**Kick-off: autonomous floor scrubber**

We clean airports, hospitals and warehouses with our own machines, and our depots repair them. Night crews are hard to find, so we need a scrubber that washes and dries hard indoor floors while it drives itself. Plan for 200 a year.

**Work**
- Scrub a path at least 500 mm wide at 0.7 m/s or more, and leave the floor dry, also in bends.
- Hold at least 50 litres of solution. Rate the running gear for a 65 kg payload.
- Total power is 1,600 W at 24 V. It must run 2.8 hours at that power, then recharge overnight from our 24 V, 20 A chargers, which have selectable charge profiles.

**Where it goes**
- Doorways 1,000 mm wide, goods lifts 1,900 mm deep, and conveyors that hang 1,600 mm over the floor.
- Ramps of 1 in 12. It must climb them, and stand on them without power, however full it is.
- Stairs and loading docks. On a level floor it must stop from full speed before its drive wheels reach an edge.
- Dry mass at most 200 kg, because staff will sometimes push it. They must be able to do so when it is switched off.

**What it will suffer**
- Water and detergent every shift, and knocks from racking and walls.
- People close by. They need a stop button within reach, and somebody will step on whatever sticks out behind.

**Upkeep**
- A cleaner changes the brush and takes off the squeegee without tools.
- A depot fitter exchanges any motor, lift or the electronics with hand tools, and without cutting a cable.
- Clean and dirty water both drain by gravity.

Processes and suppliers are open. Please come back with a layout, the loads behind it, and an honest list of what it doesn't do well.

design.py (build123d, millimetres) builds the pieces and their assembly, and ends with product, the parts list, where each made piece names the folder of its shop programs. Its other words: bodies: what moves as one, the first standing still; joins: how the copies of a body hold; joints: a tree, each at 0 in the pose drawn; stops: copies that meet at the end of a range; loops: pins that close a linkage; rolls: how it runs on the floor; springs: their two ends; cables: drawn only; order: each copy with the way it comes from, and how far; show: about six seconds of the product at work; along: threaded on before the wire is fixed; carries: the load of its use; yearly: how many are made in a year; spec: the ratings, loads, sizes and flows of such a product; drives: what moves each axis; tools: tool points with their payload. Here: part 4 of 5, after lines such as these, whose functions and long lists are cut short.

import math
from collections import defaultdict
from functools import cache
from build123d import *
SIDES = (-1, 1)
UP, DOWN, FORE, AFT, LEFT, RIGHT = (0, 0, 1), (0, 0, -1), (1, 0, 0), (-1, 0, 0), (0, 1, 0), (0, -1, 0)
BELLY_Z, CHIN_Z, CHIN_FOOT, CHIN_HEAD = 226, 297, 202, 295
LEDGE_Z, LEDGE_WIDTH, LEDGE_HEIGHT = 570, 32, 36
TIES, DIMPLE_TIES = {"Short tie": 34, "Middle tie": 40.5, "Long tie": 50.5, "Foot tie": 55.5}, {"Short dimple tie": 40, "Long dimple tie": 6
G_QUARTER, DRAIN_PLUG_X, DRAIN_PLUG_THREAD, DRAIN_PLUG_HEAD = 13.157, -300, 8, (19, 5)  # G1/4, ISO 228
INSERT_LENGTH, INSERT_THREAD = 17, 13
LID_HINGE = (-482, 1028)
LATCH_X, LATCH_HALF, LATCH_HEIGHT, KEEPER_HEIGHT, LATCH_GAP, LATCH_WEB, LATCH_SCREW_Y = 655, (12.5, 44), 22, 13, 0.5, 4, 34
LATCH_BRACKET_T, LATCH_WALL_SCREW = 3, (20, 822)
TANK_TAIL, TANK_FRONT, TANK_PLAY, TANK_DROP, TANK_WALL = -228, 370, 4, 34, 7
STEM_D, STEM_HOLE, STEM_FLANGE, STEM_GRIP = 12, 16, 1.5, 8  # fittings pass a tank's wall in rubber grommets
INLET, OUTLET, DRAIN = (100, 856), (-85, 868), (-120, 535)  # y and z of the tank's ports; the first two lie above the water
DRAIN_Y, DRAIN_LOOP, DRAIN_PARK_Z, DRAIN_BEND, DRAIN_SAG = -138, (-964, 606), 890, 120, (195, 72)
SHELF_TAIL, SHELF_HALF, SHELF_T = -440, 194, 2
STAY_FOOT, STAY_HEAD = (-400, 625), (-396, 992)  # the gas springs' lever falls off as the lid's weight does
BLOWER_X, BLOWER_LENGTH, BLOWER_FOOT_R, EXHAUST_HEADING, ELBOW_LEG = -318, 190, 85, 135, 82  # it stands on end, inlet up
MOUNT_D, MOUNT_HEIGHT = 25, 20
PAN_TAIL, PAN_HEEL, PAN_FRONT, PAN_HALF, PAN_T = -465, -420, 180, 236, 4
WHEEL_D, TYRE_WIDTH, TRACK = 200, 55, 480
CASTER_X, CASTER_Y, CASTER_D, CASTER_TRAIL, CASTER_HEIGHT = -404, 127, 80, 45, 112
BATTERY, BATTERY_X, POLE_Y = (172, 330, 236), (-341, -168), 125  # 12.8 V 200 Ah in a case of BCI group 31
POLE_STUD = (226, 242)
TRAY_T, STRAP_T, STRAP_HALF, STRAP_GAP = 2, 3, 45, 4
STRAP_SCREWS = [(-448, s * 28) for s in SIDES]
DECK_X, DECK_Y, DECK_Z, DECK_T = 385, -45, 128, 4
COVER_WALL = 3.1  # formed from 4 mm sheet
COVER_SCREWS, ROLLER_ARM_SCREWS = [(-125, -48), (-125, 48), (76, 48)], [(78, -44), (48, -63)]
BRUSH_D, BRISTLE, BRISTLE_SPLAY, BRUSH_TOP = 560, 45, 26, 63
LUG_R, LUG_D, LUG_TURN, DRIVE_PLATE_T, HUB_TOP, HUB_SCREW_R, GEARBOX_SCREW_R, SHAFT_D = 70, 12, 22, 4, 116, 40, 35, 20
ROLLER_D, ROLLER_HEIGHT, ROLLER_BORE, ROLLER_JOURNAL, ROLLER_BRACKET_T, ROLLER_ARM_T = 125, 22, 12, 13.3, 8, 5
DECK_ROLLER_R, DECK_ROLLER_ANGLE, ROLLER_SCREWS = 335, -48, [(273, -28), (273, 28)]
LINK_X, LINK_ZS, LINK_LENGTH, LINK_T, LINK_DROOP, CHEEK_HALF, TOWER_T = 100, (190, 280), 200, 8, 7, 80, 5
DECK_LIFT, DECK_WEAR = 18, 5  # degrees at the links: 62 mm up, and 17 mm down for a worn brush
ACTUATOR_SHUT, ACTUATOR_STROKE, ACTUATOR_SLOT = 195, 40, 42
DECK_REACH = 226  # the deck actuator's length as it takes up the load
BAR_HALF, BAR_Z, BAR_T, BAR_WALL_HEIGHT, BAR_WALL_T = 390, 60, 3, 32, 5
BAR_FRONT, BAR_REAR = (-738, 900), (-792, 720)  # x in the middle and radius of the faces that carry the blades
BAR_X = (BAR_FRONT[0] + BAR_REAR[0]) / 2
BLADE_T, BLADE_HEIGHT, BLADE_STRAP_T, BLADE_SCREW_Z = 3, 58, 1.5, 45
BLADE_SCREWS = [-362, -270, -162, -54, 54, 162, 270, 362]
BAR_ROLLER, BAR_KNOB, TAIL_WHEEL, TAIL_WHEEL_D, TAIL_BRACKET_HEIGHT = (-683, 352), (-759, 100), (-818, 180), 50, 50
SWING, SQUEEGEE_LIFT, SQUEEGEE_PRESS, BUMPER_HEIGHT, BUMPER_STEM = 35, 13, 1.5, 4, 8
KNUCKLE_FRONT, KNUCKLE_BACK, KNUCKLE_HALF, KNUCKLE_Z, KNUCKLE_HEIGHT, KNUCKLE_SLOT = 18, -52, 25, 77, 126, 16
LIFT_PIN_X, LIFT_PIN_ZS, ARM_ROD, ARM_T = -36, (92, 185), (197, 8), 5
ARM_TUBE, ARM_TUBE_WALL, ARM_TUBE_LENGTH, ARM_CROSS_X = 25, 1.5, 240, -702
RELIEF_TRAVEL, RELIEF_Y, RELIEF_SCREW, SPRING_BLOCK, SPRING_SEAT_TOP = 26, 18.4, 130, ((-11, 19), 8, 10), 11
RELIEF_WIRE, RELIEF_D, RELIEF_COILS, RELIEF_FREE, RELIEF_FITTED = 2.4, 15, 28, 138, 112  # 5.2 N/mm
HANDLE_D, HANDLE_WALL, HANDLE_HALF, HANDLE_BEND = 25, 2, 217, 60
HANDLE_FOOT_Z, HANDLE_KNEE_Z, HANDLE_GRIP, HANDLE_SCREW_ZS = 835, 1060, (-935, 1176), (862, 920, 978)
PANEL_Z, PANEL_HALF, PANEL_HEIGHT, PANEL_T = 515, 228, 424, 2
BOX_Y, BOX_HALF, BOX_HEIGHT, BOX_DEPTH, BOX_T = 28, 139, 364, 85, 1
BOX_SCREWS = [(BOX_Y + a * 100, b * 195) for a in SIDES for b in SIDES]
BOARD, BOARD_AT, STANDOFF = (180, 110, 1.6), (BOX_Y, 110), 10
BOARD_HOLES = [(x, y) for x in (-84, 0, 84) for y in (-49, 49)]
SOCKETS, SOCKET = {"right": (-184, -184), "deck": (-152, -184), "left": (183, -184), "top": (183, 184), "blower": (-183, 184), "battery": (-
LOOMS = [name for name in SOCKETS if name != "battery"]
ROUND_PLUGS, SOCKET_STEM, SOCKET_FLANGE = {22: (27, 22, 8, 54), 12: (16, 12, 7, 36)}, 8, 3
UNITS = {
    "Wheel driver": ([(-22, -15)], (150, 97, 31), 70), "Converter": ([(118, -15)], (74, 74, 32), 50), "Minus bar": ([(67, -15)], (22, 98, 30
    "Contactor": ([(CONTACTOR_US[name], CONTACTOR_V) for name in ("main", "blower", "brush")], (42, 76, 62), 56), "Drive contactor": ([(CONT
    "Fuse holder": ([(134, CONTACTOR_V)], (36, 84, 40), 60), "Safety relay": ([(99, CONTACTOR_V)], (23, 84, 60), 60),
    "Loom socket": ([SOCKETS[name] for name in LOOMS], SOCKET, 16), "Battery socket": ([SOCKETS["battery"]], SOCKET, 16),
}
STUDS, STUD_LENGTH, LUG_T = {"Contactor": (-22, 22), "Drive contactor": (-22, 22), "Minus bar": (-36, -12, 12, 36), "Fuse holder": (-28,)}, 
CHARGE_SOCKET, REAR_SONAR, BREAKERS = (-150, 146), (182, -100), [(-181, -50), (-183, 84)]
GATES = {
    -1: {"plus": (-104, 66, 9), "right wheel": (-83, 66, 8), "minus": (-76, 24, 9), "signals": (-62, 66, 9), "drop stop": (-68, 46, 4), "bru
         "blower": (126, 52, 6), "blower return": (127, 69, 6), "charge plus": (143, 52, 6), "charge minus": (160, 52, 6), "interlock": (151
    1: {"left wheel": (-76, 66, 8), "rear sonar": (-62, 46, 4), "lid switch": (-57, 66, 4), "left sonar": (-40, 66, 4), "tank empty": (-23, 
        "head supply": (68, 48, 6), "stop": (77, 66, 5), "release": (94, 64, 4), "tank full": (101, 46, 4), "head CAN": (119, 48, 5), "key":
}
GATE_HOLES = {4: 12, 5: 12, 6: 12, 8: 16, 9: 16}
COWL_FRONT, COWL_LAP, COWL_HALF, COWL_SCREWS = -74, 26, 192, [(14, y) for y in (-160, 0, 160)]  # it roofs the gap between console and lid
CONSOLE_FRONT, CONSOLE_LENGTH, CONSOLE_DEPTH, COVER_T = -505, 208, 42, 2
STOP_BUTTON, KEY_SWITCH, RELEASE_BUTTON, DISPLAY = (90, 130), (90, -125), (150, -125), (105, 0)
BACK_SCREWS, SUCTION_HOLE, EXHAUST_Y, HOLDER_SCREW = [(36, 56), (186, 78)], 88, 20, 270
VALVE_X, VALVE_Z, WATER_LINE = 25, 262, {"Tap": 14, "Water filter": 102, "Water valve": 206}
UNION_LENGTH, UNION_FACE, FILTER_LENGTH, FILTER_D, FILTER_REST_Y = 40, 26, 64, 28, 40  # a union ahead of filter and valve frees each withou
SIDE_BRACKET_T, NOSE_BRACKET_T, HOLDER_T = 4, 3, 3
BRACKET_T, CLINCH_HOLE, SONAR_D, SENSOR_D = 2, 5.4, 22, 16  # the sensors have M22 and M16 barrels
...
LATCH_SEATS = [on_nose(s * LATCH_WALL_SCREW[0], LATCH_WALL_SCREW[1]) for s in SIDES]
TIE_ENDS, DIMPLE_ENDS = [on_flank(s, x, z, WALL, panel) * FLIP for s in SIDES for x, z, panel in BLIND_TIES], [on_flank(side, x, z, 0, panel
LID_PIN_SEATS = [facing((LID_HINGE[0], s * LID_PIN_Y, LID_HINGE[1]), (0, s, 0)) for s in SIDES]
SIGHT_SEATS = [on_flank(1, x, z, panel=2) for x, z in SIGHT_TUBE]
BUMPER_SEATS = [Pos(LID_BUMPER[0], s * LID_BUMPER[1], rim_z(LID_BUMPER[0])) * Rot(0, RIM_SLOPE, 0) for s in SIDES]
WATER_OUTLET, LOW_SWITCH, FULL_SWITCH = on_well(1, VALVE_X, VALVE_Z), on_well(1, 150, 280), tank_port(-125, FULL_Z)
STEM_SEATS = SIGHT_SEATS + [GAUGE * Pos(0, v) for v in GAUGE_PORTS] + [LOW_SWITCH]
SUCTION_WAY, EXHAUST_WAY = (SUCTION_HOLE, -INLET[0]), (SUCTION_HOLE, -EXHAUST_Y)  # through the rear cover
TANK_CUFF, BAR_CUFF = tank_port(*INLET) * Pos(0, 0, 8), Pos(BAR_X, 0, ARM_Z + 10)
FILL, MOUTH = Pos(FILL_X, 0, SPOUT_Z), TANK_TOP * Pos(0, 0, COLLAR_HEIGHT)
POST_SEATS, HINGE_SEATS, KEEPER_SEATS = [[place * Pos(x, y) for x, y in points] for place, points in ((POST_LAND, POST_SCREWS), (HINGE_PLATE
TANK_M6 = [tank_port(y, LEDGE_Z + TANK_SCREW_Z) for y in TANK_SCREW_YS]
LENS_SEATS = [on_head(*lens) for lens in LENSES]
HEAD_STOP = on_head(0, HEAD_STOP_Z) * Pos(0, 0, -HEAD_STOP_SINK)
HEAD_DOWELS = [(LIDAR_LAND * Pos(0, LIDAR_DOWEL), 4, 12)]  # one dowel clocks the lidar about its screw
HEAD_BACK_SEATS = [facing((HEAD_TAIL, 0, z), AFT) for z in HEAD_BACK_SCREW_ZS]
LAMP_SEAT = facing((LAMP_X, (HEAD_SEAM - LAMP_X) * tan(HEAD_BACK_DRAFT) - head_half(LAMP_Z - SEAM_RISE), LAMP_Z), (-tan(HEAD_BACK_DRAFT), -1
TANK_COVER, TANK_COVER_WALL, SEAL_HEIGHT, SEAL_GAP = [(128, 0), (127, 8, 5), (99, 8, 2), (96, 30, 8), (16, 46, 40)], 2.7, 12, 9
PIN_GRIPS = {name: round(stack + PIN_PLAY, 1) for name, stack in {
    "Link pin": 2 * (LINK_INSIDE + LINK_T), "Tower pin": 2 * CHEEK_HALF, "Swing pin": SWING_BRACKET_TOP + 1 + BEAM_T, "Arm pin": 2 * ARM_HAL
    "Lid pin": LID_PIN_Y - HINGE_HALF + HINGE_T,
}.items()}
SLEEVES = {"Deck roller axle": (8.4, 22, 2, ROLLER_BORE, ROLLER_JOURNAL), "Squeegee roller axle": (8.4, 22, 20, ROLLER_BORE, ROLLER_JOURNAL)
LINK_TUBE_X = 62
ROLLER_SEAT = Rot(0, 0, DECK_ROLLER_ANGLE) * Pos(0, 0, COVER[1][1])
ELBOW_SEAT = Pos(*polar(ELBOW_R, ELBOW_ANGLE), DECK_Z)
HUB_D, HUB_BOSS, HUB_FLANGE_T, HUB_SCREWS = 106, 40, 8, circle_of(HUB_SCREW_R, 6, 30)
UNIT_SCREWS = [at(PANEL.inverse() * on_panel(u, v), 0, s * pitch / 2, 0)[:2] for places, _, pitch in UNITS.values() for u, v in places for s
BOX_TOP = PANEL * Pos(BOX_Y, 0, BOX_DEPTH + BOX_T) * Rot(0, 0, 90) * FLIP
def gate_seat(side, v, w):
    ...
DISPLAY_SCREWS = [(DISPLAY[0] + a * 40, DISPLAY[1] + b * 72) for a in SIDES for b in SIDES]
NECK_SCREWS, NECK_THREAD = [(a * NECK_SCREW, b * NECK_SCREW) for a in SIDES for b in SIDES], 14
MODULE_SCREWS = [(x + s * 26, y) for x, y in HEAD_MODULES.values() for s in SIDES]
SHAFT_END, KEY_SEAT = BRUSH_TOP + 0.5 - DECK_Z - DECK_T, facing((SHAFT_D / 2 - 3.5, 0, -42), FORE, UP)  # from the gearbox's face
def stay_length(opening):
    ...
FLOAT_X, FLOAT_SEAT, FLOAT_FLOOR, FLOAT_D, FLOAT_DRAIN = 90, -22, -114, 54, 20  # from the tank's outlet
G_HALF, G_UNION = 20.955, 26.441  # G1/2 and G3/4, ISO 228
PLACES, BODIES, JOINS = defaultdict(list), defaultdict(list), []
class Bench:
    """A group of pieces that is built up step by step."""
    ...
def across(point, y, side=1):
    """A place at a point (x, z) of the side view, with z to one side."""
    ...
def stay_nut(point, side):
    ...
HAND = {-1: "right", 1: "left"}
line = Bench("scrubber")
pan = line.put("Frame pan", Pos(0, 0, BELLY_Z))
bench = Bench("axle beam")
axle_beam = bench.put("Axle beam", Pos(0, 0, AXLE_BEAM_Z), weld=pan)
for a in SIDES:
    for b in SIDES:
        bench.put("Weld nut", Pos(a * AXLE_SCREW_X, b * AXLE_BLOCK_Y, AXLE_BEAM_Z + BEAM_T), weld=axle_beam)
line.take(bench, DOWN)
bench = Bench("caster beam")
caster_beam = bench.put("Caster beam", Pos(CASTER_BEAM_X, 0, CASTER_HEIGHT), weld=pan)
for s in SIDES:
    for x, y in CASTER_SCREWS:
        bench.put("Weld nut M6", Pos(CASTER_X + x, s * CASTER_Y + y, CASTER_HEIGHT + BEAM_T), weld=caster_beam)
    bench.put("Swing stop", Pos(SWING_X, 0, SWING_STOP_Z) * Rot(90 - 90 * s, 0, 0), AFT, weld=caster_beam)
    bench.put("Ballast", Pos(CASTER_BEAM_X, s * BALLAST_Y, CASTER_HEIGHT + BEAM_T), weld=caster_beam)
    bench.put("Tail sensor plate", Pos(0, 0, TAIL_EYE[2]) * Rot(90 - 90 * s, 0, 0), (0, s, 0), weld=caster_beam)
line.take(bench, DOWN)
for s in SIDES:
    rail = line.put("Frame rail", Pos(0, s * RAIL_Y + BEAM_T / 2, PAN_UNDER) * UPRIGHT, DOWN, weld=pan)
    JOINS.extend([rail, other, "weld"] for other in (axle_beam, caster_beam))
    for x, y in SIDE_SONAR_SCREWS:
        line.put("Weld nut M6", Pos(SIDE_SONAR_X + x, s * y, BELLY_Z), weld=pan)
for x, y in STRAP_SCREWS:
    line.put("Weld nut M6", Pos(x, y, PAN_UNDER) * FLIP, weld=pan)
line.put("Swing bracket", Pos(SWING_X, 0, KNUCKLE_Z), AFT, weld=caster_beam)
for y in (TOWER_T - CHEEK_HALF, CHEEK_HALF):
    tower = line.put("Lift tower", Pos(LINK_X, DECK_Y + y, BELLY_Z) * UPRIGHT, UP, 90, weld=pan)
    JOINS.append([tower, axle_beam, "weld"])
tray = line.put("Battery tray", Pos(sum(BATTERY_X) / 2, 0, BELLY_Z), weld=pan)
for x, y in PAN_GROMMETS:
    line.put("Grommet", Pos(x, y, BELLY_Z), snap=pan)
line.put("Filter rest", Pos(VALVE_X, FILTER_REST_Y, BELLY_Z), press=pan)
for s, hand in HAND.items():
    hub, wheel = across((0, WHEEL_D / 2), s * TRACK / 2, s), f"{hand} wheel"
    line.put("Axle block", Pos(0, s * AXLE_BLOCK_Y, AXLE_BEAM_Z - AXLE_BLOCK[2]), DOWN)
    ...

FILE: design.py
# ---- 2. The brush deck, its links and its actuator
GEARBOX, ELBOW = DECK * Pos(0, 0, DECK_Z + DECK_T), DECK * ELBOW_SEAT * Rot(0, 0, 70)
ROLLERS = {}


def fit_roller(bench, name, piece, axle, seat, screw):
    foot = SLEEVES[axle][2]
    bench.put(axle, seat)
    bench.put(piece, seat * Pos(0, 0, foot + 0.4), body=name)
    bench.screws(screw, [seat], foot + ROLLER_JOURNAL, "Washer M8")
    ROLLERS[name] = bench.body, at(seat, 0, 0, foot + ROLLER_JOURNAL / 2)


bench = Bench("brush deck", "deck")
bench.put("Deck plate", DECK * Pos(0, 0, DECK_Z))
bench.unit([("Gearmotor", GEARBOX), ("Gearmotor shaft", GEARBOX, "brush")], UP, 220)
bench.screws("Cap screw M8x20", [GEARBOX * Pos(x, y) * FLIP for x, y in circle_of(GEARBOX_SCREW_R, 4, 45)], DECK_T)
bench.put("Key", GEARBOX * KEY_SEAT, travel=10, body="brush")
bench.put("Deck cover", DECK, DOWN, 80)
bench.put("Roller arm", DECK * Rot(0, 0, DECK_ROLLER_ANGLE), DOWN)
for screw, points, over in (("Screw M6x16", COVER_SCREWS, COVER_WALL), ("Screw M6x20", ROLLER_ARM_SCREWS, COVER_WALL + ROLLER_ARM_T)):
    bench.screws(screw, [DECK * Pos(x, y, DECK_Z) * FLIP for x, y in points], over, "Washer M6" if points is COVER_SCREWS else None)
    for x, y in points:
        bench.put("Lock nut", GEARBOX * Pos(x, y), travel=10)
bench.put("Roller bracket", DECK * ROLLER_SEAT)
bench.screws("Screw M6x16", [DECK * ROLLER_SEAT * Pos(x, y) * FLIP for x, y in ROLLER_SCREWS], COVER_WALL + ROLLER_ARM_T)
bench.bulkhead("Water elbow", ELBOW, COVER_WALL, 14, "Panel nut M16")
fit_roller(bench, "deck roller", "Roller", "Deck roller axle", DECK * ROLLER_SEAT * Pos(DECK_ROLLER_R, 0, ROLLER_BRACKET_T), "Screw M8x25")
hub = DECK * Pos(0, 0, BRUSH_TOP)
coupling, seats = Bench("brush coupling", "brush"), [hub * Pos(x, y, DRIVE_PLATE_T) for x, y in HUB_SCREWS]
drive_plate = coupling.put("Drive plate", hub)
for seat in seats:
    coupling.put("Rubber mount", seat)
coupling.screws("Screw M6x12", [seat * FLIP for seat in seats], DRIVE_PLATE_T)
coupling.put("Brush hub", hub)
coupling.screws("Screw M6x16", seats, MOUNT_HEIGHT + HUB_FLANGE_T)
bench.take(coupling, DOWN, 90)
bench.screws("Cap screw M8x20", [hub * FLIP], 0, "Hub washer", "brush")
bench.put("Brush", DECK, DOWN, body="brush", snap=drive_plate)
bench.steps[-1]["turn"] = {"at": at(DECK, 0, 0, 0), "axis": UP, "angle": LUG_TURN}
deck = bench

for name, z, deck_pin in zip(("lower links", "upper links"), LINK_ZS, DECK_PINS):
    bench = Bench(name, name)
    cross_tube = bench.put("Link tube", across(polar(LINK_TUBE_X, -LINK_DROOP, (LINK_X, z)), DECK_Y - LINK_INSIDE))
    for s, y in zip(SIDES, (-LINK_INSIDE, LINK_INSIDE + LINK_T)):
        link = bench.put("Link", Pos(LINK_X, DECK_Y + y, z) * Rot(0, LINK_DROOP, 0) * UPRIGHT, (0, s, 0), weld=cross_tube)
        for point in ((LINK_X, z), deck_pin):
            bench.put("Bush", across(point, DECK_Y + s * LINK_INSIDE, -s), travel=10, press=link)
    line.take(bench, FORE, 120)
    line.pin("Link pin", across((LINK_X, z), DECK_Y + PIN_GRIPS["Link pin"] / 2))
line.take(deck, FORE, 300)
for deck_pin in DECK_PINS:
    line.pin("Link pin", across(deck_pin, DECK_Y + PIN_GRIPS["Link pin"] / 2), "deck")
line.unit([("Actuator case", DECK_ACTUATOR, "deck actuator"), ("Actuator rod", DECK_ACTUATOR * Pos(0, 0, -DECK_REACH), "deck actuator rod")], UP, 250)
for s in SIDES:
    line.put("Actuator spacer", across(TOWER_PIN, DECK_Y + s * 8.4, s), UP)
line.pin("Tower pin", across(TOWER_PIN, DECK_Y + PIN_GRIPS["Tower pin"] / 2))
line.pin("Link pin", across(DECK_ROD_PIN, DECK_Y + PIN_GRIPS["Link pin"] / 2), "upper links")

# ---- 3. The squeegee's knuckle, arm and actuator
bench = Bench("knuckle", "knuckle")
knuckle = bench.put("Knuckle", Pos(SWING_X, 0, KNUCKLE_Z))
for seat in (Pos(SWING_X, 0, KNUCKLE_Z) * FLIP, Pos(SWING_X, 0, KNUCKLE_Z + KNUCKLE_HEIGHT)):
    bench.put("Bush", seat, travel=10, press=knuckle)
for seat in SWING_BUMPERS:
    bench.put("Bumper", seat, press=knuckle)
line.take(bench, AFT)
line.pin("Swing pin", Pos(SWING_X, 0, KNUCKLE_Z + SWING_BRACKET_TOP))
bench = Bench("squeegee arm", "squeegee")
arm = bench.put("Squeegee arm", Pos(LIFT_X, 0, ARM_Z))
cross = bench.put("Arm tube", across((ARM_CROSS_X, ARM_Z - ARM_TUBE / 2), -ARM_TUBE_LENGTH / 2), DOWN, weld=arm)
spine = bench.put("Arm tube", facing((ARM_CROSS_X + ARM_TUBE / 2, 0, ARM_Z - ARM_TUBE / 2), FORE), DOWN, weld=arm)
JOINS.append([spine, cross, "weld"])
bench.put("Spring seat", RELIEF * facing((SPRING_BLOCK[0][1] + RELIEF_FITTED, 0, 0), FORE), UP, weld=arm)
for s, seat in zip(SIDES, RELIEF_SEATS):
    bench.put("Bush", across(ARM_PIN, s * (ARM_HALF - ARM_T), -s), travel=10, press=arm)
    bench.put("Spring block", RELIEF * Pos(0, s * RELIEF_Y), body="relief pin")
    bench.put("Relief spring", seat, UP)
    bench.screws(f"Cap screw M8x{RELIEF_SCREW}", [seat], RELIEF_FITTED + ARM_T, body="relief pin")  # a stop bolt: its tip is drawn tight on the pin, and its head lifts off the seat
bench.unit([("Actuator case", ARM_ACTUATOR, "squeegee actuator"), ("Actuator rod", ARM_ACTUATOR * Pos(0, 0, -ARM_REACH), "squeegee actuator rod")], UP, 150)
bench.pin("Arm pin", across(ARM_ROD_PIN, PIN_GRIPS["Arm pin"] / 2), "relief pin")
line.take(bench, AFT)
line.pin("Arm pin", across(ARM_PIN, PIN_GRIPS["Arm pin"] / 2), "knuckle")
line.pin("Knuckle pin", across(KNUCKLE_PIN, PIN_GRIPS["Knuckle pin"] / 2), "knuckle")
for size, seat, carrier in (("Motor", BRUSH_SOCKET, "deck"), ("Small", DECK_SOCKET, "deck actuator"), ("Small", ARM_SOCKET, "squeegee actuator")):
    for half in ("socket", "plug"):  # the finished loom is laid on the frame, and plugged in
        line.put(f"{size} {half}", seat, travel=12, body=carrier)

# ---- 4. The body gets its inserts, ties, gauges, valves and nose sensors, and is lowered on the frame
bench = Bench("body")
body = bench.moulding("Body")
for seat in DRAIN_SEATS:
    bench.put("Drain plug", seat)
for seat in LID_PIN_SEATS:
    bench.put("Hinge tube", seat * FLIP, weld=body)
for ends, kinds in ((TIE_ENDS, TIES), (DIMPLE_ENDS, DIMPLE_TIES)):  # a pad backs the outer skin; the tank is then tested with air under water
    for end in ends:
        bench.put(tie_for(end, kinds), end, travel=80, weld=body)
for seat in BUMPER_SEATS:
    bench.put("Bumper", seat, travel=40, press=body)
sight_tube = facing(SIGHT_SEATS[0].position, axis_of(SIGHT_SEATS[0]), tuple(SIGHT_SEATS[1].position - SIGHT_SEATS[0].position))
grommets = [bench.put("Tank grommet", seat, travel=20, press=body) for seat in STEM_SEATS]
ON_GROMMET = Pos(0, 0, STEM_FLANGE)
for piece, seat, grommet in zip(("Sight tube", "Level gauge", "Level switch"), (sight_tube, GAUGE, LOW_SWITCH), grommets[::2]):
    bench.put(piece, seat * ON_GROMMET, snap=grommet)
bench.put("Fill strainer", FILL, travel=70, rests=body)
for seat in FLANK_SEATS:
    bench.put("Flank bolt", seat)
bench.put("Outlet boss", WATER_OUTLET, weld=body)  # spin-welded
bench.put("Tap", WATER_OUTLET * Pos(0, 0, WATER_LINE["Tap"]) * Rot(0, 0, -90), travel=20)  # sealed with thread tape, as are the unions' tails
for piece, turn in (("Water filter", -90), ("Water valve", 0)):
    seat = WATER_OUTLET * Pos(0, 0, WATER_LINE[piece] - UNION_LENGTH)
    bench.unit([("Union tail", seat), ("Union nut", seat)], RIGHT, 20)
    bench.put("Union washer", seat * Pos(0, 0, UNION_FACE), travel=20)
    bench.put(piece, seat * Pos(0, 0, UNION_LENGTH) * Rot(0, 0, turn), travel=20)
bench.put("Small socket", VALVE_SOCKET, travel=12)
for k, place in enumerate(NOSE_BRACKETS, 1):
    eyes = Bench(f"nose sensors {k}")
    eyes.put("Nose sonar bracket", place)
    eyes.bulkhead("Sonar", place * facing((0, 0, NOSE_SONAR_EYE), FORE), NOSE_BRACKET_T, 17)
    bench.take(eyes, DOWN, 100)
bench.screws("Screw M6x12", CHIN_SEATS, NOSE_BRACKET_T)
for k, place in enumerate(DROP_BRACKETS, 1):
    eyes = Bench(f"drop sensor {k}")
    eyes.put("Drop sensor bracket", place)
    eyes.bulkhead("Drop sensor", place * DROP_SEAT, BRACKET_T, 25, "Panel nut M16")
    bench.take(eyes, DOWN, 100)
bench.screws("Screw M6x12", DROP_BRACKET_SEATS, BRACKET_T)
latch = Bench("lid latch")
bracket = latch.put("Latch bracket")
for x, y in LATCH_SCREWS:
    latch.put("Clinch nut", LATCH * Pos(x, y, -LATCH_BRACKET_T) * FLIP, travel=5, press=bracket)
latch.put("Lid switch", LATCH)
latch.screws("Screw M4x10", [LATCH * Pos(x, y) for x, y in LATCH_SCREWS], LATCH_WEB)
bench.take(latch, axis_of(LATCH_SEATS[0]))
bench.screws("Screw M6x16", LATCH_SEATS, LATCH_BRACKET_T, "Washer M6")
line.take(bench, UP, 320)
line.screws("Screw M8x16", BELLY_SEATS, PAN_T, "Washer M8")
line.put("Small plug", VALVE_SOCKET, travel=12)

# ---- 5. Batteries, recovery tank and blower
for x, turn in zip(BATTERY_X[::-1], (180, 0)):
    line.put("Battery", Pos(x, 0, BELLY_Z + TRAY_T) * Rot(0, 0, turn), AFT, 550, rests=tray)
for name, seat in LUGS.items():
    line.put("Main fuse" if name == "plus" else "Cable lug", seat, travel=20)
    nut = line.put("Nut M8", seat * Pos(0, 0, LUG_T), travel=20)
    line.put("Terminal boot", seat, travel=25, press=nut)
bench = Bench("battery strap")
strap = bench.put("Battery strap", Pos(0, 0, BELLY_Z))
bench.put("Battery pad", Pos(sum(BATTERY_X) / 2, 0, BELLY_Z + STRAP_Z), DOWN, glue=strap)
line.take(bench, AFT, 500)
line.screws("Screw M6x12", [Pos(x, y, BELLY_Z) for x, y in STRAP_SCREWS], STRAP_T)

bench = Bench("recovery tank")
tank = bench.moulding("Recovery tank", TANK_LEAN, rests=body)
inlet, outlet, drain = [bench.put("Hose spigot", tank_port(*port), weld=tank) for port in (INLET, OUTLET, DRAIN)]  # spin-welded
grommet = bench.put("Tank grommet", FULL_SWITCH, press=tank)
bench.put("Level switch", FULL_SWITCH * ON_GROMMET, snap=grommet)
sleeves = [bench.put("Push-on sleeve", tank_port(*port) * Pos(0, 0, -TANK_WALL - 2) * FLIP, [(130, 0, 0), (0, -port[0], 0), (0, 0, 150)], press=spigot) for port, spigot in ((INLET, inlet), (OUTLET, outlet))]
ball = Pos(FLOAT_X, 0, FLOAT_FLOOR + math.sqrt(FLOAT_D**2 - FLOAT_DRAIN**2) / 2)
cage, _ = bench.unit([("Float cage", Pos(TANK_TAIL, *OUTLET)), ("Float ball", Pos(TANK_TAIL, *OUTLET) * ball)], [(24, 0, 0), (70, -OUTLET[0], -10), (0, 0, 200)])
JOINS.append([cage, sleeves[1], "press"])
bench.put("Debris basket", Pos(TANK_TAIL, *INLET), [(24, 0, 0), (40, -INLET[0], 0), (0, 0, 150)], press=sleeves[0])
seal = bench.put("Tank seal", MOUTH, snap=tank)  # its channel grips the edge
bench.put("Tank cover", MOUTH * Pos(0, 0, SEAL_GAP + TANK_COVER[1][1]) * FLIP, axis_of(MOUTH), rests=seal)
bench.put("Hose cuff", TANK_CUFF, press=inlet)
bench.put("Hose clip", tank_port(*DRAIN) * Pos(0, 0, 16) * Rot(0, 0, 90), clamp="Drain hose-1")  # it waits behind the bead for the hose
line.take(bench, UP, 600)

bench = Bench("blower")
shelf = bench.put("Blower shelf", Pos(0, 0, LEDGE_Z))
feet = [Pos(x, y, LEDGE_Z + SHELF_T) for x, y in BLOWER_FEET]
for foot in feet:
    bench.put("Rubber mount", foot)
bench.screws("Screw M6x10", [foot * FLIP for foot in feet], SHELF_T)
blower = bench.put("Blower", BLOWER)
bench.put("Hose cuff", EXHAUST * Pos(0, 0, 80), press=blower)
bench.screws("Screw M6x12", feet, MOUNT_HEIGHT + 4)
elbow = Bench("blower coupling")
coupling = elbow.put("Blower coupling", Pos(BLOWER_X, *OUTLET), press=blower)  # pushed on at both ends, and clamped by its clips
JOINS.append([coupling, outlet, "press"])
for seat in (BLOWER * Pos(0, 0, 12) * Rot(0, 0, 90), tank_port(*OUTLET) * Pos(0, 0, 18) * Rot(0, 0, -90)):
    elbow.put("Hose clip", seat, axis_of(seat, DOWN), 25, clamp=coupling)
bench.take(elbow, UP)
line.take(bench, [(-70, 0, 0), (0, 0, 520)])
line.screws("Screw M6x12", TANK_M6, SHELF_T)
for s, hand in HAND.items():
    bench = Bench(f"{hand} stay bracket")
    bracket = bench.put("Stay bracket", Pos(STAY_FOOT[0], 0, LEDGE_Z + SHELF_T) * Rot(0, 0, 90 + 90 * s))
    bench.put("Weld nut M6", stay_nut(STAY_FOOT, s), weld=bracket)
    line.take(bench, UP, 500)
line.screws("Screw M6x16", LEDGE_SEATS[:4], SHELF_T + HINGE_T)
line.screws("Screw M6x12", LEDGE_SEATS[4:], SHELF_T)

# ---- 6. The sensor head goes on the lid, and the lid on its pins
shell = Bench("head shell", "lid")
head_shell = shell.put("Head shell", HEAD)
for seat, *_ in HEAD_DOWELS:
    shell.put("Dowel", HEAD * seat * Pos(0, 0, -6), press=head_shell)  # m6 in H7, with retaining compound
shell.unit([("Lidar body", LIDAR), ("Lidar scanner", LIDAR * Pos(0, 0, 10.1), "lidar scanner")], axis_of(LIDAR))
shell.put("Lidar screw", LIDAR * Pos(0, 0, -LIDAR_SEAT - HEAD_WALL) * FLIP, travel=200)
for seat in LENS_SEATS:
    shell.put("Camera", HEAD * seat)
shell.bulkhead("Stop button", HEAD * HEAD_STOP, HEAD_STOP_WALL, 50)
hatch, over_wall = HEAD * on_head(-90, HATCH_Z, HATCH_X), {-1: HATCH_FRAME_T + BRACKET_T, 1: 3}
shell.put("Hatch frame", hatch)
shell.put("Hatch plate", hatch * Pos(0, 0, HATCH_FRAME_T))
shell.put("Computer", HEAD * on_head(90, HATCH_Z, HATCH_X))
for s, screw in zip(SIDES, ("Screw M4x12", "Screw M4x8")):
    shell.screws(screw, [HEAD * seat for seat in hatch_seats(s, 1)], over_wall[s])
head = Bench("sensor head", "lid")
head.put("Neck", NECK_TOP)
head.put("Head base", HEAD)
for piece, seats, wall in (("Head cradle", hatch_seats(-1, -1) + hatch_seats(1, -1), HEAD_WALL + CRADLE_PLAY), ("Head strut", HEAD_BACK_SEATS, HEAD_BACK_WALL)):
    bracket = head.put(piece, HEAD)
    for seat in seats:
        head.put("Clinch nut", HEAD * seat * Pos(0, 0, -wall - BRACKET_T) * FLIP, travel=5, press=bracket)

head.screws("Cap screw M5x20", [NECK_TOP * Pos(x, y) for x, y in NECK_SCREWS], HEAD_BASE_T + BRACKET_T)
head.screws("Screw M4x10", [HEAD * Pos(x, y) for x, y in HEAD_STRUT_SCREWS], BRACKET_T)
for piece, point in HEAD_MODULES.items():
    head.put(piece, HEAD * Pos(*point))
head.screws("Screw M3x6", [HEAD * Pos(x, y) for x, y in MODULE_SCREWS], 2)
head.take(shell, axis_of(HEAD))
for s, screw in zip(SIDES, ("Screw M4x16", "Screw M4x12")):
    head.screws(screw, [HEAD * seat for seat in hatch_seats(s, -1)], over_wall[s])
back = Bench("head back", "lid")
head_back = back.put("Head back", HEAD)
back.put("Lamp", HEAD * LAMP_SEAT, snap=head_back)
head.take(back, axis_of(HEAD, AFT))
head.screws("Screw M4x8", [HEAD * seat for seat in HEAD_BACK_SEATS])

bench = Bench("lid", "lid")
lid = bench.moulding("Lid")
yoke = Bench("lid hinge", "lid")
hinge = yoke.put("Lid hinge", HINGE_PLATE)
for s in SIDES:
    yoke.put("Weld nut M6", stay_nut(STAY_HEAD, s), weld=hinge)
    yoke.put("Short bush", across(LID_HINGE, s * HINGE_HALF, s), travel=10, press=hinge)
bench.take(yoke, axis_of(HINGE_PLATE), 120)
bench.screws("Screw M6x12", HINGE_SEATS, HINGE_T)
bench.put("Lid keeper", KEEPER)
bench.screws("Screw M6x12", KEEPER_SEATS, LATCH_WEB)
post = Bench("post", "lid")
foot = post.put("Post foot", POST_LAND)
post.put("Post stay", POST_STAY * Pos(0, 0, POST_T + 4) * FLIP, weld=foot)
post.put("Grommet", POST_LAND * Pos(0, 0, POST_T), snap=foot)
bench.take(post, axis_of(POST_LAND), 170)
bench.screws("Screw M6x12", POST_SEATS, POST_T)
bench.take(head, axis_of(HEAD))
seats = [NECK_TOP * across((0, -NECK_PIVOT), s * NECK / 2, s) for s in SIDES]
for seat in seats:  # serrated shims, picked to fill the fork; the head's lean is set once here, and is no joint
    bench.put("Neck shim", seat, axis_of(HEAD, FORE))
bench.screws("Screw M8x25", seats, NECK_SHIM + POST_T, "Washer M8")
line.take(bench, UP, 200)
for s in SIDES:
    line.pin("Lid pin", across(LID_HINGE, s * (HINGE_HALF - HINGE_T - 0.3 + PIN_GRIPS["Lid pin"]), s))
line.screws("Cap screw M6x12", STOP_SEATS, reach=(-520, 960))
for s, hand in HAND.items():
    stay_ends = {name: stay_nut(point, s) * Pos(0, 0, 5) for name, point in (("frame", STAY_FOOT), ("lid", STAY_HEAD))}
    for name, seat in stay_ends.items():
        line.put("Stay sleeve", seat, travel=10, body=name)
    line.unit([("Stay tube", STAYS[s], f"{hand} stay tube"), ("Stay rod", STAYS[s] * Pos(0, 0, stay_length(0)), f"{hand} stay rod")], (0, -s, 0), 15)
    for name, seat in stay_ends.items():
        line.screws("Screw M6x25", [seat], sum(SLEEVES["Stay sleeve"][2::2]), "Washer M6", name)

# ---- 7. Console, rear cover and handle
bench = Bench("console")
console = bench.put("Console", CONSOLE * FLIP)
for piece, point in (("Stop button", STOP_BUTTON), ("Key switch", KEY_SWITCH), ("Release button", RELEASE_BUTTON)):
    bench.bulkhead(piece, CONSOLE * Pos(*point), COVER_T, 50)
for x, y in DISPLAY_SCREWS + COWL_SCREWS:
    bench.put("Clinch nut", CONSOLE * Pos(x, y, -COVER_T) * FLIP, press=console)
bench.put("Display", CONSOLE * Pos(*DISPLAY))
bench.screws("Screw M4x8", [CONSOLE * Pos(x, y) for x, y in DISPLAY_SCREWS], 4)
line.take(bench, axis_of(CONSOLE))
line.screws("Screw M6x12", CONSOLE_SEATS, COVER_T, reach=(-600, 940))

bench = Bench("rear cover")
cover = bench.put("Rear cover", BACK)
for point in (SUCTION_WAY, EXHAUST_WAY):
    bench.put("Hose grommet", BACK * Pos(*point) * FLIP, snap=cover)
seats = [BACK * Pos(HOLDER_SCREW, s * 20 - DRAIN_Y) for s in SIDES]
for seat in seats:
    bench.put("Clinch nut", seat * Pos(0, 0, COVER_T), press=cover)
bench.put("Hose holder", Pos(0, DRAIN_Y), AFT)
bench.screws("Screw M4x8", [seat * FLIP for seat in seats], HOLDER_T)
line.take(bench, axis_of(BACK, DOWN), 250)
line.screws("Screw M6x12", BACK_SEATS, COVER_T, reach=(-520, 690))

bench, leg = Bench("handle"), HANDLE_SEATS[1].position - HANDLE_SEATS[0].position
handle = bench.put("Handle")
for seat in HANDLE_SEATS[:: len(HANDLE_SCREW_ZS)]:
    bench.put("Handle core", facing(at(seat, 0, 0, HANDLE_D / 2), leg, LEFT), tuple(-leg.normalized()), 170)
line.take(bench, axis_of(HANDLE_SEATS[0]))
line.screws("Screw M8x35", HANDLE_SEATS, HANDLE_D)
for foot, knee in (handle_corners()[:2], handle_corners()[:-3:-1]):
    line.put("Handle plug", facing(foot, Vector(foot) - Vector(knee)), travel=16, press=handle)

# ---- 8. The rear panel with the electronics, and the drain hose
OUTSIDE = Pos(0, 0, -PANEL_T) * FLIP
bench = Bench("rear panel")
panel = bench.put("Rear panel", PANEL)
walls = {s: bench.put(f"{hand.title()} box wall", PANEL, weld=panel) for s, hand in HAND.items()}
JOINS.append([*walls.values(), "weld"])
bench.put("Slot trim", PANEL, axis_of(PANEL, DOWN), 10, snap=panel)
for s, wall in walls.items():
    for v, w, d in GATES[s].values():
        bench.put(f"Cable seal {d}", PANEL * gate_seat(s, v, w), travel=10, snap=wall)
posts = [PANEL * Pos(*BOARD_AT) * Pos(x, y, -PANEL_T) for x, y in BOARD_HOLES]
for post in posts:
    bench.put("Standoff", post, axis_of(PANEL, DOWN), press=panel)
bench.put("Controller board", PANEL * Pos(*BOARD_AT, STANDOFF - PANEL_T))
bench.screws("Screw M3x6", posts, STANDOFF + BOARD[2])
for piece, (places, *_) in UNITS.items():
    for u, v in places:
        bench.put(piece, on_panel(u, v))
for piece, point in zip(("Charge socket", "Sonar", *["Breaker"] * len(BREAKERS)), (CHARGE_SOCKET, REAR_SONAR, *BREAKERS)):
    bench.bulkhead(piece, PANEL * Pos(*point) * OUTSIDE, PANEL_T, 40)
hood = Bench("electronics cover")
cover = hood.put("Electronics cover", BOX_TOP)
hood.put("Box gasket", BOX_TOP * Pos(0, 0, BOX_T), travel=100, glue=cover)
for u, v in BOX_SCREWS:
    hood.put("Clinch nut", PANEL * Pos(u, v, BOX_T), press=cover)
bench.take(hood, axis_of(PANEL), 90)
for screw, points in (("Screw M4x10", UNIT_SCREWS), ("Screw M4x6", BOX_SCREWS)):
    bench.screws(screw, [PANEL * Pos(u, v) * OUTSIDE for u, v in points])
line.take(bench, axis_of(PANEL, DOWN), 200)
line.screws("Screw M6x12", PANEL_SEATS, PANEL_T)
drain_hose = line.put("Drain hose", press=drain)
line.steps[-1] = {"put": [drain_hose], "in_place": "threaded"}  # through the slot and its clip, and from the side into its holder
for name, (u, v) in SOCKETS.items():  # each latches in its socket; the latch is left undrawn
    way = [(45, -math.copysign(80, u), 40), (22, 0, 180), (0, 0, 500)] if v > 0 else [axis_of(PANEL, (0, -40 if name == "battery" else -10, 0)), axis_of(PANEL, (0, 0, -300))]
    line.put("Loom plug" if name in LOOMS else "Battery plug", on_panel(u, v), [axis_of(on_panel(u, v), (0, -14, 0)), *way])
bench = Bench("cowl")
cowl = bench.put("Cowl", CONSOLE)
bench.put("Cowl seal", CONSOLE * Pos(COWL_FRONT, 0, COVER_T / 2), axis_of(CONSOLE, AFT), clamp=cowl)
line.take(bench, axis_of(CONSOLE, (1, 0, 1)))
line.screws("Screw M4x8", [CONSOLE * Pos(x, y) for x, y in COWL_SCREWS], COVER_T)
line.put("Drain cap", facing((DRAIN_END, DRAIN_Y, DRAIN_PARK_Z), FORE), travel=21, press=drain_hose)

# ---- 9. The squeegee bar hangs on its arm by two knobs
bench = Bench("squeegee bar", "squeegee")
top = bench.put("Squeegee top", Pos(0, 0, BAR_Z))
pipe = bench.put("Suction pipe", Pos(BAR_X, 0, ARM_Z), weld=top)
for x, y in (BAR_KNOB, BAR_ROLLER):
    for s in SIDES:
        bench.put("Stainless weld nut", Pos(x, s * y, BAR_Z) * FLIP, weld=top)
for piece in ("Front wall", "Rear wall"):
    bench.put(piece, way=DOWN, weld=top)
for s in SIDES:
    bench.put("Tail wheel bracket", Pos(TAIL_WHEEL[0], s * TAIL_WHEEL[1], ARM_Z + TAIL_BRACKET_HEIGHT) * FLIP, UP, weld=top)
for seat in END_SEATS:
    bench.put("End blade", seat, DOWN, snap=top)
for name, face, way in (("Front", BAR_FRONT, FORE), ("Rear", BAR_REAR, AFT)):
    bench.put(f"{name} blade", way=way, travel=10)
    bench.put(f"{name} strap", way=way, travel=10)
    bench.screws("Screw M5x10", [on_bar(face, y) for y in BLADE_SCREWS], BLADE_T + BLADE_STRAP_T)
for s, hand in HAND.items():
    fit_roller(bench, f"{hand} squeegee roller", "Squeegee roller", "Squeegee roller axle", Pos(BAR_ROLLER[0], s * BAR_ROLLER[1], ARM_Z), "Screw M8x45")
    stem = Pos(TAIL_WHEEL[0], s * TAIL_WHEEL[1])
    fork = Bench(f"{hand} tail wheel", "squeegee")
    fork.unit([("Tail wheel fork", stem * Pos(0, 0, TAIL_WHEEL_D / 2)), ("Tail wheel", stem * across((0, TAIL_WHEEL_D / 2), 0), f"{hand} tail wheel")], DOWN)
    fork.put("Nut M8", stem * Pos(0, 0, ARM_Z + TAIL_BRACKET_HEIGHT - BRACKET_T) * FLIP, UP)
    bench.take(fork, DOWN, 100)
    bench.put("Height knob", stem * Pos(0, 0, ARM_Z + TAIL_BRACKET_HEIGHT))  # knob and nut set the blades' flex, 0 to 8; drawn at 0
line.take(bench, AFT, 100)
for s in SIDES:
    line.put("Bar knob", Pos(BAR_KNOB[0], s * BAR_KNOB[1], ARM_Z + ARM_T), travel=20, body="squeegee")
line.put("Hose cuff", BAR_CUFF, body="squeegee", press=pipe)

# ---------------------------------------------------------------- what each piece is

STEEL, STAINLESS, PIN_STEEL, SHEET_ALLOY, BAR_ALLOY = "mild steel S235", "stainless steel 304", "stainless steel 420", "aluminium 5052-H32", "aluminium 6061-T6"
BLUE, BLACK, ZINC, BRIGHT = "#259fc8", "black paint", "zinc steel", "stainless steel"
MADE = {
    ("HDPE", f"{BLUE} plastic"): ["Body", *TIES, *DIMPLE_TIES, "Hinge tube"],
    ("HDPE", "#77727c plastic"): ["Lid", "Recovery tank", "Hose spigot"],
    ("ABS", "#33343f plastic"): ["Deck cover"],
    ("PC", "clear"): ["Tank cover"],
    (STEEL, BLACK): ["Frame pan", "Frame rail", "Axle beam", "Caster beam", "Swing bracket", "Swing stop", "Lift tower", "Battery tray", "Battery strap", "Blower shelf",
                     "Ballast", "Tail sensor plate"],
    (SHEET_ALLOY, BLACK): ["Drop sensor bracket"],
    (STEEL, ZINC): ["Axle cap", "Link", "Link tube", "Deck plate", "Roller bracket", "Lid hinge", "Stay bracket"],
    (STAINLESS, BRIGHT): ["Spring seat", "Relief spring", "Actuator spacer", "Drive plate", "Squeegee arm", "Arm tube", "Squeegee top", "Suction pipe", "Front wall", "Rear wall",
                          "Front strap", "Rear strap", "Tail wheel bracket", "Hose holder", "Post foot", "Post stay"],
    (PIN_STEEL, BRIGHT): [name for name in PIN_GRIPS if name.endswith("pin")],
    ("stainless steel 303", BRIGHT): [*SLEEVES],
    (BAR_ALLOY, BLACK): ["Neck", "Head base"],
    ("foam", "black rubber"): ["Box gasket"],
    (STEEL, "copper"): ["Handle"],
    (BAR_ALLOY, "aluminium"): ["Axle block", "Brush hub", "Knuckle", "Handle core", "Spring block"],
    (SHEET_ALLOY, "aluminium"): ["Electronics cover", "Hatch frame", "Hatch plate", "Side sonar bracket", "Nose sonar bracket", "Roller arm", "Head cradle", "Head strut", "Latch bracket"],
    (STEEL, f"{BLUE} paint"): ["Rear panel", "Right box wall", "Left box wall", "Rear cover", "Console", "Cowl"],
    ("rubber NR", "#8a3528 rubber"): ["Front blade", "Rear blade", "End blade"],
    ("aluminium A356", "aluminium"): ["Head shell"],
    ("ABS", "black plastic"): ["Head back"],
    ("FR4", "green plastic"): ["Controller board"],
}
SCREWS = {  # those in metal threads have a locking patch; the plain standard is named
    **{f"Cap screw {size}": f"ISO4762 {size}" for size in ("M5x20", "M6x12", "M8x20", "M8x65", f"M8x{RELIEF_SCREW}")},
    **{f"Screw {size}": f"ISO7380 {size}" for size in ("M3x6", "M4x6", "M4x8", "M4x10", "M4x12", "M4x16", "M5x10", "M6x10", "M6x12", "M6x16", "M6x20", "M6x25", "M8x16", "M8x25", "M8x35", "M8x45")},
}
STANDARD = {**SCREWS, "Nut M8": "ISO4032 M8", "Lock nut": "ISO7040 M6", "Washer M6": "ISO7089 M6", "Washer M8": "ISO7089 M8", "Clip": "DIN6799 9", "Dowel": "ISO2338 4x10",
            "Clinch nut": "CLINCH M4", "Standoff": f"STANDOFF M3x{STANDOFF}"}
PITCHES = {4: 0.7, 6: 1, 6.35: 1.27, 8: 1.25, 12: 1, 16: 1.5, 22: 1.5, G_QUARTER: 1.337, G_HALF: 1.814, G_UNION: 1.814}


def thread(male, d, z0, z1, point=(0, 0)):
    return {"male": male, "d": d, "pitch": PITCHES[d], "from": [*point, z0], "to": [*point, z1]}


def socket_thread(seat, d):
    return {**thread(False, d, 0, 0), "from": at(seat, 0, 0, 0), "to": at(seat, 0, 0, -SOCKET_STEM - 2)}


def round_pair(size, d, name, grams):
    _, mouth, grip, _ = ROUND_PLUGS[d]
    return {f"{size} socket": bought(f"keyed socket {name}", "PA6", DARK, grams, thread(True, d, 0, -SOCKET_STEM), thread(True, d, SOCKET_FLANGE, mouth)),
            f"{size} plug": bought(f"keyed cable plug {name}", "PA6", DARK, grams, thread(False, d, mouth - grip, mouth))}


def bought(name, material, finish, grams, *threads, **more):
    return {"bought": name, "material": material, "finish": finish, "grams": grams, **({"threads": list(threads)} if threads else {}), **more}


def boxed(piece, name, finish, grams):
    return bought(name, "PA6", finish, grams, *[thread(False, 4, 0, 9, (0, s * UNITS[piece][2] / 2)) for s in SIDES])


HUB_MOTOR = "8 inch brushless hub servo motor 24 V 250 W with 4096 line encoder and 14 N m spring brake"  # the brake is left undrawn
GEARMOTOR = "permanent-magnet gear motor 24 V 500 W, 12:1, 180 rpm, with thermal cut-out"
ACTUATOR = "self-locking linear actuator 24 V 750 N, stroke 40, with slotted rod end and end switches"
LOOM_PLUG, BATTERY_PLUG = "keyed hybrid loom connector, 3 x 40 A and 20 signal contacts, IP65", "battery connector 24 V 120 A"
UNION = "flat-faced union, G1/2 tail and G3/4 hand nut"
CASTER, SUPPORT_WHEEL = "swivel plate caster 80 mm, 120 kg", "fixed caster 50 mm with M8 stem"
GAS_SPRING, SCANNER, FLOAT_VALVE = "gas spring 18/8, 150 N, stroke 110, damped, self-locking when out", "16 beam lidar with scan motor 12 V 10 W", "ball float shut-off with cage, 38 mm"
DARK, RUBBER, CLEAR = "black plastic", "black rubber", "clear"
BOUGHT = {
    "Weld nut": bought("weld nut DIN 929 M8", "steel", BLACK, 6, thread(False, 8, 0, 6.5)),
    "Weld nut M6": bought("weld nut DIN 929 M6", "steel", ZINC, 3, thread(False, 6, 0, 5)),
    "Stainless weld nut": bought("weld nut DIN 929 M8 A2", STAINLESS, BRIGHT, 6, thread(False, 8, 0, 6.5)),
    "Insert M6": bought("spin-weld tank boss 20 with blind brass insert M6", "HDPE", f"{BLUE} plastic", 6, thread(False, 6, 0, -INSERT_THREAD)),
    "Edge insert M6": bought("spin-weld tank boss 26 with blind brass insert M6", "HDPE", f"{BLUE} plastic", 8, thread(False, 6, 0, -INSERT_THREAD)),
    "Wide insert M6": bought("spin-weld tank boss 36 with blind brass insert M6", "HDPE", f"{BLUE} plastic", 14, thread(False, 6, 0, -INSERT_THREAD)),
    "Wide insert M8": bought("spin-weld tank boss 30 with blind brass insert M8", "HDPE", f"{BLUE} plastic", 12, thread(False, 8, 0, -INSERT_THREAD)),
    "Insert M8": bought("spin-weld tank boss 26 with blind brass insert M8", "HDPE", f"{BLUE} plastic", 10, thread(False, 8, 0, -INSERT_THREAD)),
    "Drain boss": bought("spin-weld tank boss 30 with open brass insert G1/4", "HDPE", f"{BLUE} plastic", 7, thread(False, G_QUARTER, 0, -DRAIN_PLUG_THREAD)),
    "Drain plug": bought("hexagon socket drain plug G1/4 with captive EPDM seal", "brass", "brass", 18, thread(True, G_QUARTER, 0, -DRAIN_PLUG_THREAD)),
    "Flank bolt": bought("hexagon bolt M8x12 with 36 mm captive washer", STAINLESS, BRIGHT, 26, thread(True, 8, 0, -12)),
    "Lidar screw": bought("flanged socket screw 1/4-20 x 3/4", STAINLESS, BRIGHT, 7, thread(True, 6.35, 0, -19)),
    "Panel nut M16": bought("panel nut M16x1.5", "PA6", DARK, 1, thread(False, 16, 0, 5)),
    "Panel nut M22": bought("panel nut M22x1.5", "PA6", DARK, 2, thread(False, 22, 0, 5)),
    "Hub washer": bought("shaft end washer 8.4 x 28 x 3", STAINLESS, BRIGHT, 13),
    "Key": bought("parallel key DIN 6885 A 6x6x32", "steel C45", "steel", 9),
    "Bush": bought("flanged polymer plain bearing 12 x 14 x 6", "acetal (POM)", DARK, 1),
    "Short bush": bought("flanged polymer plain bearing 12 x 14 x 4", "acetal (POM)", DARK, 1),
    "Grommet": bought("cable grommet 20 x 14 for 4 mm sheet", "rubber EPDM", RUBBER, 2),
    "Hose grommet": bought("edge grommet 56 x 48 for 2 mm sheet", "rubber EPDM", RUBBER, 6),
    "Tank grommet": bought("top-hat tank grommet 16 x 12", "rubber EPDM", RUBBER, 1),

    **{f"Cable seal {d}": bought(f"IP67 membrane grommet {hole}, stretched on a {d} mm cable", "rubber EPDM", RUBBER, 1) for d, hole in GATE_HOLES.items()},
    "Cowl seal": bought("EPDM sponge bulb edge trim 12 with steel clip core, 336 long", "foam", RUBBER, 24),
    "Battery pad": bought("self-adhesive EPDM sponge strip 300 x 40 x 6", "foam", RUBBER, 10),
    "Neck shim": bought("serrated shim washer 8.4 x 34 x 1", STAINLESS, BRIGHT, 7),
    "Handle plug": bought("ribbed tube end plug 25 x 2", "TPE", DARK, 4),
    "Bumper": bought("push-in rubber bumper 16 x 4", "rubber EPDM", RUBBER, 1),
    "Roller": bought("moulded bumper wheel 125 x 22, plain bore 12", "PA6", "white plastic", 295),
    "Squeegee roller": bought("moulded bumper wheel 125 x 22 with four holes, plain bore 12", "PA6", "white plastic", 290),
    "Bar knob": bought("star knob 58 with M8x16 stud", "PA6", "#e2c51e plastic", 62, thread(True, 8, 0, -16)),
    "Height knob": bought("star knob 56 with M8 brass bush", "PA6", DARK, 45, thread(False, 8, 0, 32)),
    "Hub stator": bought(HUB_MOTOR, "steel", "steel", 1900),
    "Hub encoder": bought(HUB_MOTOR, "FR4", "green plastic", 20),
    "Hub encoder ring": bought(HUB_MOTOR, "steel", "blackened steel", 12),
    "Hub rotor": bought(HUB_MOTOR, "aluminium", "aluminium", 750),
    "Hub cover": bought(HUB_MOTOR, "aluminium", "aluminium", 300),
    "Hub magnets": bought(HUB_MOTOR, "steel", "chrome", 430),
    "Hub bearing": bought(HUB_MOTOR, "bearing steel 100Cr6", "steel", 69),
    "Hub seal": bought(HUB_MOTOR, "rubber NBR", RUBBER, 6),
    "Tyre": bought(HUB_MOTOR, "rubber", RUBBER, 800),
    "Caster plate": bought(CASTER, "steel", ZINC, 270),
    "Caster fork": bought(CASTER, "steel", "blackened steel", 330),
    "Caster wheel": bought(CASTER, "PA6", "#3a2c2e plastic", 150),
    "Tail wheel fork": bought(SUPPORT_WHEEL, STAINLESS, BRIGHT, 65, thread(True, 8, 31, 108)),
    "Tail wheel": bought(SUPPORT_WHEEL, "PA6", "grey plastic", 35),
    "Gearmotor": bought(GEARMOTOR, "steel", BLACK, 8200, *[thread(False, 8, 0, 18, point) for point in circle_of(GEARBOX_SCREW_R, 4, 45)], socket_thread(TERMINAL_SEAT, 22)),
    "Gearmotor shaft": bought(GEARMOTOR, "steel C45", "steel", 420, thread(False, 8, SHAFT_END, SHAFT_END + 20)),
    "Brush": bought("disc scrubbing brush 560 mm, nylon on PP, three lugs", "PP", "#c9cfdf plastic", 2800),
    "Actuator case": bought(ACTUATOR, "aluminium", "dark grey paint", 650, socket_thread(ACTUATOR_SEAT, 12)),
    "Actuator rod": bought(ACTUATOR, "aluminium", "aluminium", 110),
    "Stay tube": bought(GAS_SPRING, "steel", BLACK, 170),
    "Stay rod": bought(GAS_SPRING, "steel", "chrome", 120),
    "Blower": bought("three-stage bypass vacuum motor 24 V 550 W, 14 kPa, with foot", "aluminium", "aluminium", 3000),  # its rotor is left undrawn
    "Rubber mount": bought("vibration mount 25 x 20, M6 both ends", "rubber NR", RUBBER, 18, thread(False, 6, 0, 9), thread(False, 6, MOUNT_HEIGHT, MOUNT_HEIGHT - 9)),
    "Blower coupling": bought("90 degree hose elbow 38", "rubber EPDM", RUBBER, 80),
    "Push-on sleeve": bought("hose coupling 36 x 44", "rubber EPDM", RUBBER, 26),
    "Hose cuff": bought("suction hose cuff 38", "rubber EPDM", RUBBER, 38),
    "Hose clip": bought("worm-drive hose clip DIN 3017 32-50", STAINLESS, BRIGHT, 18),
    "Slot trim": bought("U edge trim 3 x 4 for 2 mm sheet, 320 long", "rubber EPDM", RUBBER, 4),
    "Drain hose": bought("drain hose 38 bore, 1.25 m", "rubber EPDM", RUBBER, 540),
    "Drain cap": bought("drain hose stopper 38", "rubber EPDM", RUBBER, 40),
    "Tank seal": bought("EPDM sponge bulb edge trim 18 x 12, ring 210", "foam", RUBBER, 45),
    "Float cage": bought(FLOAT_VALVE, "PP", DARK, 80),
    "Float ball": bought(FLOAT_VALVE, "PP", "white plastic", 30, rattles=True),
    "Debris basket": bought("hooded debris basket with 38 mm spigot", "PP", "#e2c51e plastic", 80),
    "Fill strainer": bought("tank filling strainer 90", "PP", "#1c7fa6 plastic", 28),
    "Level gauge": bought("tank level gauge 356 with scale", "PVC", "#12224a plastic", 290),
    "Sight tube": bought("sight tube 13 with two elbows", "PVC", "#1b5f96 plastic", 60),
    "Outlet boss": bought("spin-weld tank boss G1/2", "HDPE", DARK, 9, thread(False, G_HALF, 14, 0)),
    "Tap": bought("ball valve G1/2", "brass", "brass", 160, thread(True, G_HALF, 0, -12), thread(False, G_HALF, 48, 34)),
    "Union tail": bought(UNION, "PP", DARK, 8, thread(True, G_HALF, 0, -12)),
    "Union nut": bought(UNION, "PP", DARK, 11, thread(False, G_UNION, UNION_LENGTH - 2, UNION_FACE)),
    "Union washer": bought("flat union washer G3/4, 24 x 14 x 2.5", "rubber EPDM", RUBBER, 1),
    "Filter rest": bought("push-in rubber buffer 16 x 23", "rubber EPDM", RUBBER, 5),
    "Water filter": bought("in-line water strainer, G3/4 to G1/2", "PP", CLEAR, 80, thread(True, G_UNION, 0, -12), thread(False, G_HALF, FILTER_LENGTH, FILTER_LENGTH - 14)),
    "Water valve": bought("solenoid valve G3/4 24 V 8 W", "PA6", DARK, 190, thread(True, G_UNION, 0, -12), socket_thread(COIL_SEAT, 12)),
    "Water elbow": bought("bulkhead hose elbow 12, M16x1.5", "brass", "brass", 105, thread(True, 16, 0, -12)),
    "Level switch": bought("push-in capacitive level switch 24 V, three wires, NPN", "PP", "white plastic", 14),
    "Battery": bought("LiFePO4 battery 12.8 V 200 Ah with 150 A BMS protection and thermistor", "ABS", "dark grey plastic", 22000, *[thread(True, 8, *POLE_STUD, (0, s * POLE_Y)) for s in SIDES]),
    "Cable lug": bought("tubular cable lug 25 mm2, M8", "copper", "steel", 12),
    "Main fuse": bought("battery terminal fuse 100 A in its insulated holder", "PA6", DARK, 70),
    "Terminal boot": bought("insulating battery terminal boot", "rubber EPDM", RUBBER, 8),
    "Wheel driver": boxed("Wheel driver", "two-channel hub motor servo driver 24 V, 2 x 30 A peak, speed and torque limits, brake outputs, enable input, CAN", BLACK, 430),
    "Converter": boxed("Converter", "DC converter 24 V to 12 V 10 A", "aluminium", 280),
    "Contactor": boxed("Contactor", "DC contactor 24 V 100 A with mirror contact", DARK, 350),
    "Drive contactor": boxed("Drive contactor", "DC contactor 24 V 100 A with mirror contact and 47 ohm precharge resistor", DARK, 365),
    "Minus bar": boxed("Minus bar", "bus bar 150 A with four M8 studs", DARK, 120),
    "Loom socket": boxed("Loom socket", LOOM_PLUG, DARK, 70),
    "Loom plug": bought(LOOM_PLUG, "PA6", DARK, 70),
    **round_pair("Motor", 22, "M22, 3 x 40 A and 8 signal contacts, IP67", 24),
    "Wheel socket": bought("keyed rear-mount panel socket M22, 3 x 40 A and 8 signal contacts, IP67", "PA6", DARK, 24, thread(True, 22, SOCKET_FLANGE, ROUND_PLUGS[22][1])),
    **round_pair("Small", 12, "M12, 4 x 4 A, IP67", 7),
    "Battery socket": boxed("Battery socket", BATTERY_PLUG, "red plastic", 80),
    "Battery plug": bought(BATTERY_PLUG, "PA6", "red plastic", 80),
    "Fuse holder": boxed("Fuse holder", "three-way fuse block with 25 A, 5 A and 10 A fuses", DARK, 110),
    "Safety relay": boxed("Safety relay", "two-channel safety relay 24 V 8 A", "#e2c51e plastic", 150),
    "Breaker": bought("push-to-reset thermal circuit breaker 24 V 30 A", "PA6", DARK, 35, thread(True, 22, 0, -14)),
    "Charge socket": bought("charging socket 24 V 25 A with interlock pin", "PA6", DARK, 40, thread(True, 22, 0, -14)),
    "Stop button": bought("emergency stop button 22 mm, two channels, 24 V 6 A", "PA6", "red plastic", 55, thread(True, 22, 0, -14)),
    "Key switch": bought("key switch 22 mm 24 V 10 A", "zinc", "chrome", 60, thread(True, 22, 0, -14)),
    "Lid switch": bought("magnetic safety switch 24 V, two contacts, with 40 N holding magnet", "PA6", "#e2c51e plastic", 90),
    "Lid keeper": bought("coded magnet keeper for a safety switch", "PA6", "#e2c51e plastic", 50),
    "Release button": bought("momentary push button 22 mm 24 V 6 A", "PA6", DARK, 30, thread(True, 22, 0, -14)),
    "Display": bought("5 inch touch panel 24 V 3 W, RS-485", "PC", DARK, 260),
    "Sonar": bought("ultrasonic sensor M22 24 V, RS-485, M8 plug", "ABS", DARK, 14, thread(True, SONAR_D, 0, -17)),
    "Drop sensor": bought("infrared distance sensor M16 24 V, RS-485 and a contact that opens over a drop, M8 plug", "ABS", DARK, 16, thread(True, SENSOR_D, 0, -25)),
    "Camera": bought("USB camera M16 5 V", "ABS", DARK, 8, thread(True, SENSOR_D, 0, -13)),
    "Computer": bought("fanless navigation computer 12 V 15 W", "aluminium", "aluminium", 620),
    "Inertial unit": bought("inertial measurement unit 5 V, USB", "aluminium", "red paint", 40),
    "Radio": bought("Wi-Fi and 4G radio module 5 V, USB", "ABS", DARK, 45),
    "Lamp": bought("snap-in amber signal lamp 10 mm, 12 V 0.3 W", "PC", "#e0561a plastic", 4),
    "Lidar body": bought(SCANNER, "aluminium", "aluminium", 480, thread(False, 6.35, 0, 11)),
    "Lidar scanner": bought(SCANNER, "PC", "#123c8c plastic", 390),  # the optics turn behind a fixed window; drawn as one ring
}
PIECES = {
    **{name: {"folder": name.lower().replace(" ", "_"), "material": material, "finish": finish} for (material, finish), names in MADE.items() for name in names},
    **{name: {"bought": standard, "finish": BRIGHT} for name, standard in STANDARD.items()},
    **BOUGHT,
}

# ---------------------------------------------------------------- how it moves


def joint(name, on, moves, point, axis, kind="hinge", **more):
    return {"name": name, "type": kind, "on": on, "moves": moves, "at": point, "axis": axis, **more}


def on_side(point, y=0):
    return point[0], y, point[1]


def loop(a, b, point, y=0, **more):
    return {"between": [a, b], "at": on_side(point, y), "axis": LEFT, **more}


DECK_STROKE, ARM_STROKE = [[reach - ACTUATOR_SHUT - ACTUATOR_STROKE, reach - ACTUATOR_SHUT] for reach in (DECK_REACH, ARM_REACH)]  # from end switch to end switch; at 0 the slot's end meets the pin
RELIEF_HOME = {"squeegee relief": 0}  # the springs' preload keeps the pin at its stop while the bar is lifted
JOINTS = [
    *[joint(f"{hand} wheel", "frame", f"{hand} wheel", (0, s * TRACK / 2, WHEEL_D / 2), LEFT) for s, hand in HAND.items()],
    *[joint(f"{hand} caster", "frame", f"{hand} caster", (CASTER_X, s * CASTER_Y, CASTER_HEIGHT - 12), UP) for s, hand in HAND.items()],
    *[joint(f"{hand} caster wheel", f"{hand} caster", f"{hand} caster wheel", on_side(CASTER_AXLE, s * CASTER_Y), LEFT) for s, hand in HAND.items()],
    joint("deck lift", "frame", "upper links", (LINK_X, DECK_Y, LINK_ZS[1]), RIGHT, range=[-DECK_WEAR, DECK_LIFT], after={"deck actuator stroke": DECK_STROKE[0]}),
    joint("lower links", "frame", "lower links", (LINK_X, DECK_Y, LINK_ZS[0]), RIGHT),
    joint("deck level", "upper links", "deck", on_side(DECK_PINS[1], DECK_Y), LEFT),
    joint("deck actuator swing", "frame", "deck actuator", on_side(TOWER_PIN, DECK_Y), LEFT),
    joint("deck actuator stroke", "deck actuator", "deck actuator rod", at(DECK_ACTUATOR, 0, 0, -135), UP, "slide",
          range=DECK_STROKE, after={"deck lift": DECK_LIFT}, holds_by=["Actuator case-1", "Actuator rod-1"]),
    joint("brush", "deck", "brush", at(GEARBOX, 0, 0, 0), UP),
    joint("squeegee swing", "frame", "knuckle", (SWING_X, 0, KNUCKLE_Z + KNUCKLE_HEIGHT / 2), UP, range=[-SWING, SWING], holds_by="load"),
    joint("squeegee lift", "knuckle", "squeegee", on_side(ARM_PIN), LEFT, range=[-SQUEEGEE_PRESS, SQUEEGEE_LIFT], after={"squeegee actuator stroke": ARM_STROKE[0], **RELIEF_HOME}),
    joint("squeegee relief", "squeegee", "relief pin", on_side(ARM_ROD_PIN), FORE, "slide", range=[0, RELIEF_TRAVEL], after={"squeegee lift": 0, "squeegee actuator stroke": 0}),
    joint("squeegee actuator swing", "knuckle", "squeegee actuator", on_side(KNUCKLE_PIN), LEFT),
    joint("squeegee actuator stroke", "squeegee actuator", "squeegee actuator rod", at(ARM_ACTUATOR, 0, 0, -135), axis_of(ARM_ACTUATOR), "slide",
          range=ARM_STROKE, after={"squeegee lift": SQUEEGEE_LIFT, **RELIEF_HOME}, holds_by=["Actuator case-2", "Actuator rod-2"]),
    *[joint(f"{hand} tail wheel", "squeegee", f"{hand} tail wheel", (TAIL_WHEEL[0], s * TAIL_WHEEL[1], TAIL_WHEEL_D / 2), LEFT) for s, hand in HAND.items()],
    *[joint(name, on, name, point, UP) for name, (on, point) in ROLLERS.items()],
    joint("lid", "frame", "lid", on_side(LID_HINGE), RIGHT, range=[0, LID_OPENING], holds_by=["Stay tube-1", "Stay rod-1"]),
    *[joint(f"{hand} stay swing", "frame", f"{hand} stay tube", on_side(STAY_FOOT, s * STAY_Y), LEFT) for s, hand in HAND.items()],
    *[joint(f"{hand} stay stroke", f"{hand} stay tube", f"{hand} stay rod", at(STAYS[s], 0, 0, 210), axis_of(STAYS[s]), "slide", range=[0, stay_length(LID_OPENING) - stay_length(0)]) for s, hand in HAND.items()],
    joint("lidar scan", "lid", "lidar scanner", at(LIDAR, 0, 0, LIDAR_HEIGHT / 2), axis_of(LIDAR)),
]
